Hello,

We sell personalised gifts and want to add an identity bracelet: a chain with a plate at the front for an engraved name, and a clasp to close it. It is for adults who will wear it every day. We expect to sell about 50,000 a year in one size.

It is an inexpensive gift, so cost matters a great deal. It should still look and feel like solid jewellery, with a polished, gold-coloured finish. We would like a weight between 10 and 15 g.

Closed, the bracelet should measure between 170 and 215 mm round. Our engravers need a clear field at least 25 mm long and 5 mm high. The plate should be no longer than 50 mm and should follow the top of the wrist. No part of the bracelet may be wider than 8 mm, and the chain should lie flat like a ribbon, right up to the plate.

The wearer has to fasten it with one hand, mostly by feel. Opening the clasp should take no more than 3 N from the thumb. It must not come undone when the chain hangs slack. Bracelets also catch on door handles and bags, so the fastened bracelet must take a pull of 40 N without opening or parting.

It will meet sweat, soap and water daily. It must pass the EU limits on nickel release for articles in lasting contact with skin, and we want the colour to last two years of daily wear.

Please tell us which of these points you can show by calculation and which need a test.

Kind regards

The designer's answer:

## What the brief fixes

The pull sets the strength. I size for 50 N, a quarter above the 40 N asked. It runs through the plate, every link and ring, and the clasp's body, so the weakest loop decides.

The thumb sets the spring: at most 3 N at the lever, yet enough left when shut to hold the gate closed. A clumsy thumb may also press about 20 N against the open stop.

Weight sets the wire. Width, at 8 mm, has to cover the clasp with its lever as well as the chain.

## Choices at the main forks

| Question | Chosen | Alternative | Why it loses |
|---|---|---|---|
| Chain | Twisted oval links | Flat ovals | Neighbours cross at right angles, so every second 7 mm link stands on edge. |
| Closure | Hook with a sprung gate | Magnet | At about 0.25 N/mm², 40 N needs 160 mm², a disc 14 mm across. The limit is 8 mm. |
| Closure | Hook with a sprung gate | Bar through a ring | It is held by tension, and can slip out when the chain is slack. |
| Gate return | Separate coil | Gate arm that flexes | Over 4 mm, a 37° bend at 0.7 % strain allows a leaf only 0.09 mm thick. |
| Plate ends | Windows in the plate | Soldered loops | 100,000 more pieces a year, each with a joint in the pull. |

## A plate that carries its own chain

The plate is 42 mm long, 7 mm wide and 1.6 mm thick. Each end gives 5.4 mm to a window and its end bar, which leaves 31.2 mm between the windows. Within the eased edges, 30.6 by 6.4 mm is clear for the name.

A flat plate would bridge the wrist. An inside radius of 60 mm drops the ends by 3.7 mm.

The end bar is 1.2 mm wide and spans 2.2 mm. At 50 N its bending moment is 50 × 2.2 / 4 = 27.5 N·mm. On a section modulus of about 0.35 mm³ after edge rounding, that is 80 MPa, well below the 205 MPa proof stress of annealed 316.

## A chain that lies flat

Wire of 1.6 mm gives about 8.3 g of links and 13 g in all. With 1.2 mm wire the bracelet would fall just below 10 g; with 2.0 mm it would pass 15 g.

Each link is 8.5 by 7.0 mm outside, and its two ends are turned 80° against each other. Two neighbours lying flat therefore cross at 80°, close to square, and the chain stays a ribbon 3.8 mm thick. The pitch is the inside length, 8.5 − 2 × 1.6 = 5.3 mm.

The link next to the plate needs more twist. To lie flat, its wire must pass above and below a 1.6 mm bar, with its axis 0.8 + 0.8 = 1.6 mm from the mid-plane. An ordinary link's axis reaches only 1.1 mm. The end link, 9 mm long and twisted 120°, reaches 1.8 mm.

Eleven links and one end link a side close the loop at 194 mm.

## A clasp whose gate carries no pull

The pull runs from the ring through the hook, its spine, both cheeks and the tail eye. Gate, pin and spring stay out of it. The gate closes outward against the inside of the hook's point, so a ring pushing out only seats it harder.

The hook's end is a 37° ramp. A ring that is put in short slides up it into the bow instead of catching on a ledge.

Ring wire is 1.1 mm, thinner than the chain's. The mouth opens to about 1.6 mm and the eye's bore is 1.8 mm, so chain wire would not clear the mouth and could hardly lean in the eye.

The body is 14.2 mm long, 6.2 mm wide and 3.7 mm thick. Its slot is 2.65 mm wide for a 2.5 mm gate, which leaves 0.15 mm of side play and two cheeks of 0.525 mm. The lever stands out on the side away from the mouth, which makes the clasp 7.2 mm across. After 37° it meets the back of the slot, and that stop protects the spring.

## Return spring in a 4 mm room

The coil sits on an arbor inside the gate. Wire of 0.4 mm in 3.5 turns on a 3.4 mm mean diameter gives 0.107 N·mm per degree. Wound 32° when shut and 69° when open, it gives 3.4 and 7.4 N·mm. At the lever's 4.1 mm tip that is 0.8 N and 1.8 N.

Bending stress when open is 7.4 / 0.00628 = 1,180 MPa, so the wire must be hard spring stainless. Opening winds the coil tighter, from a 3.0 mm bore to 2.9 mm, and the arbor is 2.7 mm.

A 0.6 mm web carries the lever past the coil. I estimate that it starts to bend for good at about 40 N on the lever's tip; this is to be tested.

## A rivet that cannot pinch the gate

Spreading a plain pin would squeeze the thin cheeks onto the gate. This pin has a 1.15 mm shank whose shoulder stands on the inside of one cheek. Only the thin tail, in a 0.75 mm hole, is spread. Its head sits in the other cheek, and both ends are polished flush.

## Pieces, materials and processes

Brass under thin gold would tarnish wherever the coat wears through. Stainless 316 stays bright, resists sweat and releases little nickel. Everything except the spring is 316 with 0.8 µm of gold.

| Piece | Per bracelet | Process | What it asks of the shape |
|---|---|---|---|
| Plate | 1 | Blanked, bowed, windows pierced, rim trimmed, buffed | One thickness, one gentle bow, rounded corners |
| Link | 22 | Formed through the last on a chain machine, welded, twisted as a run | One wire size, a path of true arcs |
| End link | 2 | Bent from annealed wire, welded on the bracelet | Arcs that open and close again |
| Catch ring, jump ring | 1 each | Bent from annealed wire, welded on the bracelet | Wire thin enough for mouth and eye |
| Clasp body | 1 | Metal injection moulded, side core for the slot | A slot that a straight core can leave |
| Gate | 1 | Metal injection moulded, pivot hole drilled | A spring room open to one side |
| Pivot pin | 1 | Cold headed, then riveted | Soft wire, small head |
| Spring, 301 | 1 | Wound, stress relieved, preset | Loaded so that it winds up |

At 50,000 a year, moulding suits the two small, intricate clasp pieces. A bought clasp might cost less; neither is costed. Nothing is bought beyond strip, wire, moulding feedstock and the gold.

## From loose pieces to a closed loop

1. Put the spring on the gate's arbor.
2. Slide both into the body from the mouth side, lever first, and tuck the gate's tip behind the hook's point.
3. Push the pin through, spread its tail and polish it flush.
4. Cut two runs of eleven links from welded chain.
5. Close and weld an end link through each run and its plate window.
6. Close and weld the jump ring through one run and the clasp's eye, and the catch ring through the other run.
7. Dress the welds, polish, and coat the whole bracelet, so that no weld burns the gold.
8. Check the length and the gate's return.

## Check against the brief

| Target | Verdict |
|---|---|
| 170 to 215 mm round | Met: 194 mm |
| 10 to 15 g | Met: about 13 g |
| Engraving field 25 × 5 mm | Met: 30.6 × 6.4 mm |
| Plate up to 50 mm, following the wrist | Met: 42 mm, bowed |
| Nothing wider than 8 mm | Met: 7.2 mm at the clasp and lever |
| Chain flat up to the plate | Met: the end links lie flat too |
| Thumb force up to 3 N | Missed close to the body: fully open, 3.0 N before friction, which adds to it. The spring must be softer, or the lever shaped to take the thumb only at its tip. There it is 1.8 N before friction, to be tested |
| One-handed, by feel | To be tested |
| Stays shut when slack | To be tested; the spring holds the gate on its ramp |
| 40 N pull | Not yet shown: the eye and rings are calculated to hold, but the slot's corner must change before the test |
| Polished, gold-coloured finish | Met: polished, then coated with gold |
| Nickel release | To be tested to EN 1811 after EN 12472 wear: at most 0.5 µg/cm² a week |
| Daily sweat, soap and water | To be tested: 316 resists them, but the bare 301 spring sits in a wet crevice and needs another alloy if it pits |
| Colour for two years | To be tested |
| Low cost | Not costed: moulding, welds and gold need quotes, as does a bought clasp |

**Pull.** A loop gives way at about four times its plastic moment over its half-width. For the clasp's eye that is 4 × 21.3 / 1.35 = 63 N, and for the rings 4 × 45.5 / 2.49 = 73 N. Both hold 50 N, but the surface of their bends passes the proof stress before that, so a hard snag may leave a slight set. The buyer is still to be asked about that; avoiding it takes thicker wire in both. I estimate 120 to 180 MPa in the hook at 50 N, and about 310 MPa in one small corner of the slot, against a proof stress of 175 MPa for moulded 316. At 40 N that corner still sees about 250 MPa. It must be rounded or thickened, and the hook's opening under load worked out, before release.

**Still open.** The open mouth clears the ring by only 0.5 mm, so hooking in takes some aim; a wider mouth needs a larger clasp, and must come if the one-handed trial fails. Play at the arbor and pin takes up perhaps 10° of the spring's 32°, which leaves 22 × 0.107 / 4.1 = 0.6 N at the lever's tip; if the gate then opens when slack, the play must shrink. Links rub steel on steel, and the gold will wear there first. Nothing shows that 0.8 µm lasts two years there; if the wear test fails, the coat must be thicker or harder.

design.py (build123d, millimetres) builds the pieces and their assembly, and ends with product, the parts list, where each made piece names the folder of its shop programs. Its other words: bodies: what moves as one, the first standing still; joins: how the copies of a body hold; joints: a tree, each at 0 in the pose drawn; flexible: thin and springy; stops: copies that meet at the end of a range; springs: their two ends; order: each copy with the way it comes from, and how far; show: about six seconds of the product at work; set: formed after fitting; in_place: wound, tied or threaded where it sits; yearly: how many are made in a year; spec: the ratings, loads, sizes and flows of such a product; turn: leaves its place by turning.

FILE: design.py
"""Identity bracelet: a bowed plate between two runs of curb chain, closed by a lobster clasp."""
from math import asin, cos, degrees, radians, sin, sqrt, tan

from build123d import *


# Plate
PLATE_L, PLATE_W, PLATE_T = 42, 7, 1.6
BOW_R = 60  # inside radius
TAPER_L, END_W, CORNER_R = 2.4, 3.2, 1.2
WINDOW_L, WINDOW_W, END_BAR, WINDOW_R = 4.2, 4.2, 1.2, 0.3
WINDOW_TAPER_L, WINDOW_END_W = 1.3, 2.2
PLATE_EDGE_R = 0.3

# Links and rings, each welded shut: wire, outside length, radius and angle of the end bends, left-hand twist from end to end
LINK = dict(wire=1.6, length=8.5, end_r=2, end_angle=55, twist=80)  # 7 wide, at a pitch of 5.3
END_LINK = dict(wire=1.6, length=9, end_r=2.4, end_angle=50, twist=120)  # twisted further, to clear the rails of the window while it lies flat
CATCH_RING = dict(wire=1.1, length=10, end_r=1.5, end_angle=105, twist=-25)
JUMP_RING = dict(wire=1.1, length=8, end_r=2, end_angle=105, twist=0)

# Clasp body, about its pivot: hook toward -x, mouth toward -y
NOSE_X, NOSE_R, NOSE_ANGLE = -8.2, 2.2, 120
TAIL_X, TAIL_W, TAIL_T = 3.3, 2, 1.7
BODY_T, BODY_EDGE_R, FLAT_L = 3.7, 0.5, 2.4
CHEEK_X, CHEEK_RAKE, CHEEK_R = -2.3, 8, 0.8
HOOK_W, HOOK_T, SPINE_EXTRA = 1.3, 1.6, 0.28  # the spine carries the pull, and is wider than the free limb
POINT, POINT_R, RAMP_ANGLE = Vector(-3.8, -3.05), 0.2, 37  # the hook ends in a ramp, which leads the ring inward and seats the gate
EYE_X, EYE_BORE, EYE_WIRE = 4.2, 1.8, 0.9
SLOT_T, SLOT_END, SLOT_FRONT, SLOT_BACK, SLOT_SLOPE = 2.65, -3.5, -1.1, 2.3, 18

# Gate
GATE_EDGE_R, GATE_CORNER_R, TIP_X, TIP_T, THROAT_X, HEEL_X = 0.3, 0.35, -4.7, 1, -2.6, 1.5
GATE_T, WEB_T, ROOM_R, ARBOR_D = 2.5, 0.6, 2.05, 2.7  # the web carries the lever; the arbor carries the coil, and is the bearing
GATE_SWING = 37  # until the lever meets the back of the slot
LEVER_X, LEVER_L, LEVER_W, LEVER_RAKE = -0.8, 4.1, 1, 24  # the lever stands out behind the body

# Pivot pin: a shoulder rivet, polished flush
PIN_HOLE, TAIL_HOLE, PIN_PLAY, SINK = 1.2, 0.75, 0.05, 0.2

# Torsion spring, which winds up as the gate opens: at the lever 1 N shut and 2 N open
SPRING_WIRE, COIL_R, COIL_PITCH, COILS, LEG_L, PRELOAD = 0.4, 1.7, 0.41, 3.5, 2.3, 32
LEG_TILT = degrees(asin((ROOM_R - COIL_R - SPRING_WIRE / 2) / LEG_L))  # so that only its tip bears on the gate

# Twelve links a side make a loop of 194 mm
# How the limp chain lies, from the plate outward: x, y, z, heading, dip and roll; each piece's +x points back to the plate
LEFT_RUN = [
    (-21.3, 5.3, 4.0, -29, 6, 73), (-24.4, 8.8, 3.6, -60, -3, 77), (-26.3, 13.3, 3.6, -75, -1, 85),
    (-27.0, 18.2, 3.7, -85, -3, 72), (-27.4, 23.1, 3.4, -85, -9, 45), (-28.2, 28.0, 2.9, -90, -15, 16),
    (-27.2, 32.7, 2.1, -101, -8, -4), (-25.2, 36.4, 2.0, -113, 0, -3), (-22.5, 40.6, 2.0, -126, 1, -1),
    (-18.8, 44.0, 2.2, -146, 2, -3), (-14.0, 45.9, 2.7, -166, 2, -7), (-8.9, 46.7, 3.0, -177, 2, -25),
]
RIGHT_RUN = [
    (21.0, 5.5, 4.2, -140, 5, -94), (23.9, 9.0, 3.8, -129, -7, -98), (26.4, 12.7, 3.6, -119, -1, -82),
    (28.3, 17.1, 3.5, -108, -2, -66), (29.4, 21.4, 3.3, -101, -4, -50), (30.4, 25.9, 2.8, -99, -6, -36),
    (30.8, 29.9, 2.5, -95, -5, -21), (31.1, 34.4, 2.1, -88, -2, -7), (30.5, 38.4, 1.9, -73, 1, 1),
    (28.3, 42.4, 2.1, -48, 1, 7), (24.4, 45.7, 2.1, -32, 0, 6), (19.9, 47.8, 2.2, -23, 3, 6),
]
CATCH_RING_AT = (-2.5, 46.6, 2.9, 179, -6, 73)
JUMP_RING_AT = (15.0, 49.3, 3.3, -2, 18, -40)
CLASP_AT = (7.6, 48.6, 3.4, 18, -7, 16)


def polar(r, angle, z=0):
    return Vector(r * cos(radians(angle)), r * sin(radians(angle)), z)


def plate_corners(margin=0):
    """The plate's outline seen from the front, before its corners are rounded."""
    x, z = PLATE_L / 2 + margin, PLATE_W / 2 + margin
    end = [(x - TAPER_L, -z), (x, -END_W / 2 - margin), (x, END_W / 2 + margin), (x - TAPER_L, z)]
    return end + [(-u, -v) for u, v in end]


def window_corners(side):
    x = PLATE_L / 2 - END_BAR
    half = [(x - WINDOW_L, WINDOW_W / 2), (x - WINDOW_TAPER_L, WINDOW_W / 2), (x, WINDOW_END_W / 2)]
    return [(side * u, -side * v) for u, v in half] + [(side * u, side * v) for u, v in half[::-1]]


def make_plate():
    with BuildPart() as plate:
        with BuildSketch(Plane.XZ) as front:
            Polygon(*plate_corners(), align=None)
            fillet(front.vertices(), CORNER_R)
            for side in (1, -1):
                Polygon(*window_corners(side), align=None, mode=Mode.SUBTRACT)
                fillet(front.vertices(Select.LAST), WINDOW_R)
        extrude(amount=-PLATE_L / 2)
        with BuildSketch():
            with Locations((0, BOW_R + PLATE_T)):
                Circle(BOW_R + PLATE_T)
                Circle(BOW_R, mode=Mode.SUBTRACT)
        extrude(amount=PLATE_W, both=True, mode=Mode.INTERSECT)
        fillet([edge for face in plate.faces().sort_by(SortBy.AREA)[-2:] for edge in face.edges()], PLATE_EDGE_R)
    return plate.part


def link_path(wire, length, end_r, end_angle, twist):
    """Centre line of an oval with a left-hand twist: two end bends in tilted planes, joined by pairs of side arcs."""
    centre = Vector((length - wire) / 2 - end_r, 0, 0)

    def end(angle):
        return centre + polar(end_r, angle).rotate(Axis.X, -twist / 2)

    corner, heading = end(end_angle / 2), end(end_angle / 2 + 90) - centre
    k, m = corner.X * heading.X + corner.Z * heading.Z, corner.X**2 + corner.Z**2
    side = Vector(0, corner.Y + (k + sqrt(k**2 + m * heading.Y**2)) / heading.Y, 0)  # where the side arcs meet smoothly
    with BuildLine() as path:
        bend = ThreePointArc(end(-end_angle / 2), end(0), corner)
        flank = TangentArc(corner, side, tangent=heading)
        add([bend.rotate(Axis.Z, 180), *[flank.rotate(axis, 180) for axis in (Axis.X, Axis.Y, Axis.Z)]])
    return Wire(path.edges())


def welded_loop(size):
    """A link or ring as it is worn: its butt seam is laser-welded right through and dressed, so the wire runs on unbroken."""
    with BuildPart() as loop:
        for arc in link_path(**size).edges():
            with BuildSketch(Plane(arc @ 0, z_dir=arc % 0)):
                Circle(size["wire"] / 2)
            sweep(path=arc)
    return loop.part


def make_link():
    return welded_loop(LINK)


def make_end_link():
    return welded_loop(END_LINK)


def make_catch_ring():
    return welded_loop(CATCH_RING)


def make_jump_ring():
    return welded_loop(JUMP_RING)


def teardrop():
    with BuildSketch() as drop:
        with BuildLine():
            nose = CenterArc((NOSE_X + NOSE_R, 0), NOSE_R, 180, -NOSE_ANGLE / 2)
            flank = TangentArc(nose @ 1, (TAIL_X, TAIL_W / 2), tangent=nose % 1)
            Line(flank @ 1, (TAIL_X, 0))
            mirror(about=Plane.XZ)
        make_face()
    return drop.sketch


def slot_outline():
    """The gate's room between the cheeks: open to the mouth side, and through the spine for the lever. The spring's leg bears on its floor."""
    seat = spring_path() @ 0 + polar(SPRING_WIRE / 2, 90 + LEG_TILT)
    floor = [(x, seat.Y + (x - seat.X) * tan(radians(SLOT_SLOPE))) for x in (SLOT_FRONT, SLOT_END)]
    return [(SLOT_END, -10), (SLOT_BACK, -10), (SLOT_BACK, 4), (SLOT_FRONT, 4), *floor]


def rims(part):
    """The edges along the top and bottom of a piece's upright walls."""
    return part.faces().filter_by(lambda face: abs(face.normal_at().Z) < 0.01).edges().filter_by(Axis.Z, reverse=True)


def make_clasp_body():
    front = Plane((CHEEK_X, 0), z_dir=polar(1, CHEEK_RAKE))
    with BuildPart() as body:
        with BuildSketch() as plan:
            add(teardrop())
            with BuildSketch(mode=Mode.SUBTRACT):  # the hook's loop
                add(Pos(0, -SPINE_EXTRA) * offset(teardrop(), -HOOK_W, mode=Mode.PRIVATE))
                split(bisect_by=front, keep=Keep.BOTTOM)
            with Locations((CHEEK_X, 0)):  # its mouth
                Rectangle(1, 5, rotation=CHEEK_RAKE, align=Align.MAX, mode=Mode.SUBTRACT)
            fillet([v for v in plan.vertices() if abs(front.to_local_coords(Vector(v)).Z) < 0.01 and abs(v.Y) > 1], CHEEK_R)
        extrude(amount=BODY_T, both=True)
        with BuildSketch(Plane.XZ):  # seen from the side: a thin nose that swells into the cheeks
            with BuildLine():
                nose = Line((NOSE_X - 1, HOOK_T / 2), (NOSE_X + HOOK_W + 0.1, HOOK_T / 2))
                rise = Spline(nose @ 1, (-FLAT_L / 2, BODY_T / 2), tangents=[(1, 0), (1, 0)], tangent_scalars=[0.3, 2])
                flat = Line(rise @ 1, (FLAT_L / 2, BODY_T / 2))
                fall = TangentArc(flat @ 1, (TAIL_X + 0.1, TAIL_T / 2), tangent=(1, 0))
                Line(fall @ 1, (TAIL_X + 0.1, 0))
                Line(nose @ 0, (NOSE_X - 1, 0))
                mirror(about=Plane.XZ)
            make_face()
        extrude(amount=5, both=True, mode=Mode.INTERSECT)
        with Locations((CHEEK_X, -SPINE_EXTRA, HOOK_T / 2), (CHEEK_X, -SPINE_EXTRA, -HOOK_T / 2 - 2)):  # the hook's free limb stays thin
            Box(10, 5, 2, align=(Align.MAX, Align.MAX, Align.MIN), mode=Mode.SUBTRACT)
        fillet(rims(body), BODY_EDGE_R)
        with BuildSketch() as mouth:  # the hook's point
            Polygon(POINT, (NOSE_X, POINT.Y), (NOSE_X, -4), (CHEEK_X, -4), (CHEEK_X, -1), POINT + polar(3.5, 180 - RAMP_ANGLE), align=None)
            fillet(mouth.vertices().sort_by_distance(POINT)[0], POINT_R)
        extrude(amount=BODY_T, both=True, mode=Mode.SUBTRACT)
        with BuildSketch():
            Polygon(*slot_outline(), align=None)
        extrude(amount=SLOT_T / 2, both=True, mode=Mode.SUBTRACT)
        with Locations((EYE_X, 0, 0)):
            Torus((EYE_BORE + EYE_WIRE) / 2, EYE_WIRE / 2)
        for cheek, hole in ((Plane.XY, PIN_HOLE), (Plane.YX, TAIL_HOLE)):
            with Locations(cheek.offset(BODY_T / 2)):
                CounterSinkHole(hole / 2, hole / 2 + SINK, BODY_T / 2, 90)
    return body.part


def spring_room():
    """Room for the coil round its arbor, open toward the hook for both legs."""
    with BuildSketch(Plane.XY.offset(-GATE_T / 2)) as room:
        SlotCenterPoint((-LEG_L / 2, 0), (0, 0), 2 * ROOM_R)
        Rectangle(2 * ROOM_R, 2 * COIL_R)  # leaves no feather edge at heel and lever
        Circle(ARBOR_D / 2, mode=Mode.SUBTRACT)
    return room.sketch


def gate_blank():
    """The gate as moulded. Shut, its arm carries on the body's outline, and its tip lies on the hook's ramp."""
    shoulder = (HEEL_X, LEVER_L - (HEEL_X - LEVER_X - LEVER_W) / tan(radians(LEVER_RAKE)))
    corners = [(HEEL_X, -4), shoulder, (LEVER_X + LEVER_W, LEVER_L), (LEVER_X, LEVER_L), (LEVER_X, COIL_R), (THROAT_X, -ROOM_R), (TIP_X, -ROOM_R)]
    with BuildPart() as gate:
        with BuildSketch() as plan:
            add(teardrop())
            Rectangle(2 * HEEL_X, LEVER_L, align=(Align.CENTER, Align.MIN))  # the lever stands outside it
            Polygon(*corners, (TIP_X, -4), align=None, mode=Mode.INTERSECT)
            fillet(plan.vertices().sort_by_distance(POINT)[1:], GATE_CORNER_R)
        extrude(amount=GATE_T, both=True)
        with BuildSketch(Plane.XZ):  # arm and lever thin down from the hub
            with BuildLine():
                flat = Line((0, GATE_T / 2), (ROOM_R, GATE_T / 2))
                arm = TangentArc(flat @ 1, (1 - TIP_X, TIP_T / 2), tangent=(1, 0))
                Line(arm @ 1, (1 - TIP_X, 0))
                Line(flat @ 0, (0, 0))
                mirror(about=Plane.XZ)
            make_face()
        revolve(mode=Mode.INTERSECT)
        fillet(rims(gate), GATE_EDGE_R)
        split(bisect_by=Plane(POINT, z_dir=polar(1, 90 - RAMP_ANGLE)))
        extrude(spring_room(), GATE_T - WEB_T, mode=Mode.SUBTRACT)
    return gate.part


def make_gate():
    with BuildPart() as gate:
        add(gate_blank())
        with Locations((0, 0, GATE_T / 2)):  # the countersink leads the pin in
            CounterSinkHole(PIN_HOLE / 2, PIN_HOLE / 2 + SINK, GATE_T, 90)
    return gate.part


def pin_shank():
    """Half the pin's section, from the shoulder that stands on the lower cheek up to the head."""
    r, head = (PIN_HOLE - PIN_PLAY) / 2, PIN_HOLE / 2 + SINK
    return [(r, -SLOT_T / 2), (r, BODY_T / 2 - head + r), (head, BODY_T / 2), (0, BODY_T / 2)]


def make_pin():
    """The pin as riveted: its tail fills the lower cheek's hole and countersink."""
    r = TAIL_HOLE / 2
    with BuildPart() as pin:
        with BuildSketch(Plane.XZ):
            Polygon((0, -BODY_T / 2), (r + SINK, -BODY_T / 2), (r, SINK - BODY_T / 2), (r, -SLOT_T / 2), *pin_shank(), align=None)
        revolve()
    return pin.part


def spring_path():
    """From the tip of the leg that bears on the spine, clockwise up the coil, to the tip of the leg that bears on the gate's arm."""
    start, leg = polar(COIL_R, 90 + LEG_TILT, (SPRING_WIRE - GATE_T) / 2), polar(LEG_L, 180 + LEG_TILT)
    with BuildLine() as path:
        Line(start + leg, start)
        coil = Helix(COIL_PITCH, COIL_PITCH * COILS, COIL_R, (0, 0, start.Z), lefthand=True, mode=Mode.PRIVATE).rotate(Axis.Z, 90 + LEG_TILT)
        add(coil)
        Line(coil @ 1, coil @ 1 + leg)
    return path.wire()


def make_spring():
    path = spring_path()
    with BuildPart() as spring:
        with BuildSketch(Plane(path @ 0, z_dir=path % 0)):
            Circle(SPRING_WIRE / 2)
        sweep(path=path)
    return spring.part


def place(row):
    x, y, z, heading, dip, roll = row
    return Pos(x, y, z) * Rot(Z=heading) * Rot(Y=dip) * Rot(X=roll)


if __name__ == "__main__":
    link, end_link, clasp = make_link(), make_end_link(), place(CLASP_AT)
    assembly = Compound(children=[
        Pos(0, 0, PLATE_W / 2) * make_plate(),  # Plate-1
        *[place(run[0]) * end_link for run in (LEFT_RUN, RIGHT_RUN)],  # End link
        *[place(row) * link for row in LEFT_RUN[1:] + RIGHT_RUN[1:]],  # Link
        place(CATCH_RING_AT) * make_catch_ring(),  # Catch ring-1
        place(JUMP_RING_AT) * make_jump_ring(),  # Jump ring-1
        clasp * make_clasp_body(),  # Clasp body-1
        clasp * make_gate(),  # Gate-1
        clasp * make_spring(),  # Spring-1
        clasp * make_pin(),  # Pivot pin-1
    ])


def point(row, *at):
    return [round(v, 3) for v in (place(row) * Pos(*at)).position]


def way(row, *along):
    return [round(v, 4) for v in (place((0, 0, 0, *row[3:])) * Pos(*along)).position]


def bearing(size):
    """How far from a link's middle its end bears on the one before."""
    return size["length"] / 2 - size["wire"]


def chain(side, k, rows):
    """A run from the plate outward: body, copy, place, and where along it it hangs on the one before."""
    links = [(f"{side} {n + 1}", f"Link-{(k - 1) * len(rows[1:]) + n}", row, bearing(LINK)) for n, row in enumerate(rows[1:], 1)]
    return [(f"{side} 1", f"End link-{k}", rows[0], bearing(END_LINK)), *links]


left = chain("left", 1, LEFT_RUN) + [("catch ring", "Catch ring-1", CATCH_RING_AT, bearing(CATCH_RING))]
right = chain("right", 2, RIGHT_RUN) + [("jump ring", "Jump ring-1", JUMP_RING_AT, bearing(JUMP_RING))]
right += [("clasp", "Clasp body-1", CLASP_AT, EYE_X + (EYE_BORE - JUMP_RING["wire"]) / 2)]
chain_joints = [
    {"name": body, "type": "ball", "on": before[0], "moves": body, "at": point(row, x, 0, 0), "axis": [0, 0, 1], "slack": True}
    for run in (left, right) for before, (body, _, row, x) in zip([("plate",), *run], run)
]
chain_joints[-1]["axis"] = way(CLASP_AT, 1, 0, 0)  # hung between its two rings, the clasp rolls about its length

GUIDED = ["left 2", "left 10", "left 12", "catch ring", "right 2", "jump ring"]
SPREAD = {f"{side} {n}.turn": angle for side, angle in (("left", 10), ("right", -10)) for n in (3, 4, 5, 8, 9, 10)}
hooked, sliding, in_mouth, free = (
    {**dict.fromkeys(SPREAD, 0), **{f"{joint}.turn": angle for joint, angle in zip(GUIDED, angles)}}
    for angles in ((0, 0, 0, 0, 0, 0), (-1, 4, -2, -4, 1, -3), (-6, 5, -1, -1, 1, -5), (-6, -1, 3, -1, 0, -6))
)
GOLD = {"material": "stainless steel 316", "finish": "gold"}

product = {
    "name": "Identity bracelet with curb chain and lobster clasp",
    "yearly": 50000,
    "pieces": {
        "Plate": {"folder": "plate", **GOLD},
        "Link": {"folder": "link", **GOLD},
        "End link": {"folder": "end_link", **GOLD},
        "Catch ring": {"folder": "catch_ring", **GOLD},
        "Jump ring": {"folder": "jump_ring", **GOLD},
        "Clasp body": {"folder": "clasp_body", **GOLD},
        "Gate": {"folder": "gate", **GOLD},
        "Pivot pin": {"folder": "pivot_pin", **GOLD, "set": True},
        "Spring": {"folder": "spring", "material": "stainless spring steel 301", "finish": "stainless steel", "flexible": True},
    },
    "bodies": {"plate": ["Plate-1"], **{body: [copy] for body, copy, *_ in left + right}, "clasp": ["Clasp body-1", "Pivot pin-1", "Spring-1"], "gate": ["Gate-1"]},
    "joins": [["Pivot pin-1", "Clasp body-1", "stake"]],  # the 26 seam welds each lie within one piece, which is drawn closed
    "joints": [*chain_joints, {"name": "gate", "type": "hinge", "on": "clasp", "moves": "gate", "at": point(CLASP_AT, 0, 0, 0), "axis": way(CLASP_AT, 0, 0, -1), "range": [0, GATE_SWING]}],
    "stops": [{"joint": "gate", "at": at, "between": ["Gate-1", "Clasp body-1"]} for at in (0, GATE_SWING)],
    "springs": [{"copy": "Spring-1", "from": ["clasp", point(CLASP_AT, *spring_path() @ 0)], "to": ["gate", point(CLASP_AT, *spring_path() @ 1)]}],
    "order": [
        {"group": "sprung gate", "steps": [{"put": ["Gate-1"]}, {"put": ["Spring-1"], "from": way(CLASP_AT, 0, 0, -1), "travel": 4}]},
        {"group": "clasp", "steps": [
            {"put": ["Clasp body-1"]},
            # Lever first from the mouth side; a last turn tucks the gate's tip behind the hook's point
            {"put": ["@sprung gate"], "turn": {"at": point(CLASP_AT, SLOT_FRONT, 2.5, 0), "axis": way(CLASP_AT, 0, 0, 1), "angle": 7}, "path": [way(CLASP_AT, 0, -9, 0)]},
            {"put": ["Pivot pin-1"], "from": way(CLASP_AT, 0, 0, 1), "travel": 6},
        ]},
        # Each run is a length cut from machine-made chain, in which every link was formed through the last and welded
        *[{"group": name, "steps": [{"put": [copy], "in_place": "threaded"} for _, copy, *_ in run]} for name, run in (("left run", left[1:-1]), ("right run", right[1:-2]))],
        {"put": ["Plate-1"]},
        *[{"put": [group], "from": [0, 0, 1], "travel": 10} for group in ("@left run", "@right run", "@clasp")],
        # These four are opened, closed and laser-welded at the bench; then the whole bracelet is polished and coated
        *[{"put": [copy], "in_place": "opened"} for copy in ("End link-1", "End link-2", "Jump ring-1")],
        {"put": ["Catch ring-1"], "in_place": "opened"},  # it is closed on the left run alone, and hooked in through the open gate
    ],
    "show": [
        {"move": {"gate": GATE_SWING}, "seconds": 0.6},
        *[{"move": pose, "seconds": 0.4} for pose in (sliding, in_mouth, free)],
        {"move": {**hooked, **SPREAD, "gate": 0}, "seconds": 1.2},
        {"move": {**free, "gate": GATE_SWING}, "seconds": 1.2},
        *[{"move": pose, "seconds": 0.4} for pose in (in_mouth, sliding, hooked)],
        {"move": {"gate": 0}, "seconds": 0.5},
    ],
    "spec": {"grams": 13, "loads": [{"on": "Clasp body-1", "newtons": 50, "way": way(CLASP_AT, -1, 0, 0), "at": point(CLASP_AT, NOSE_X + HOOK_W, -SPINE_EXTRA, 0)}]},
}
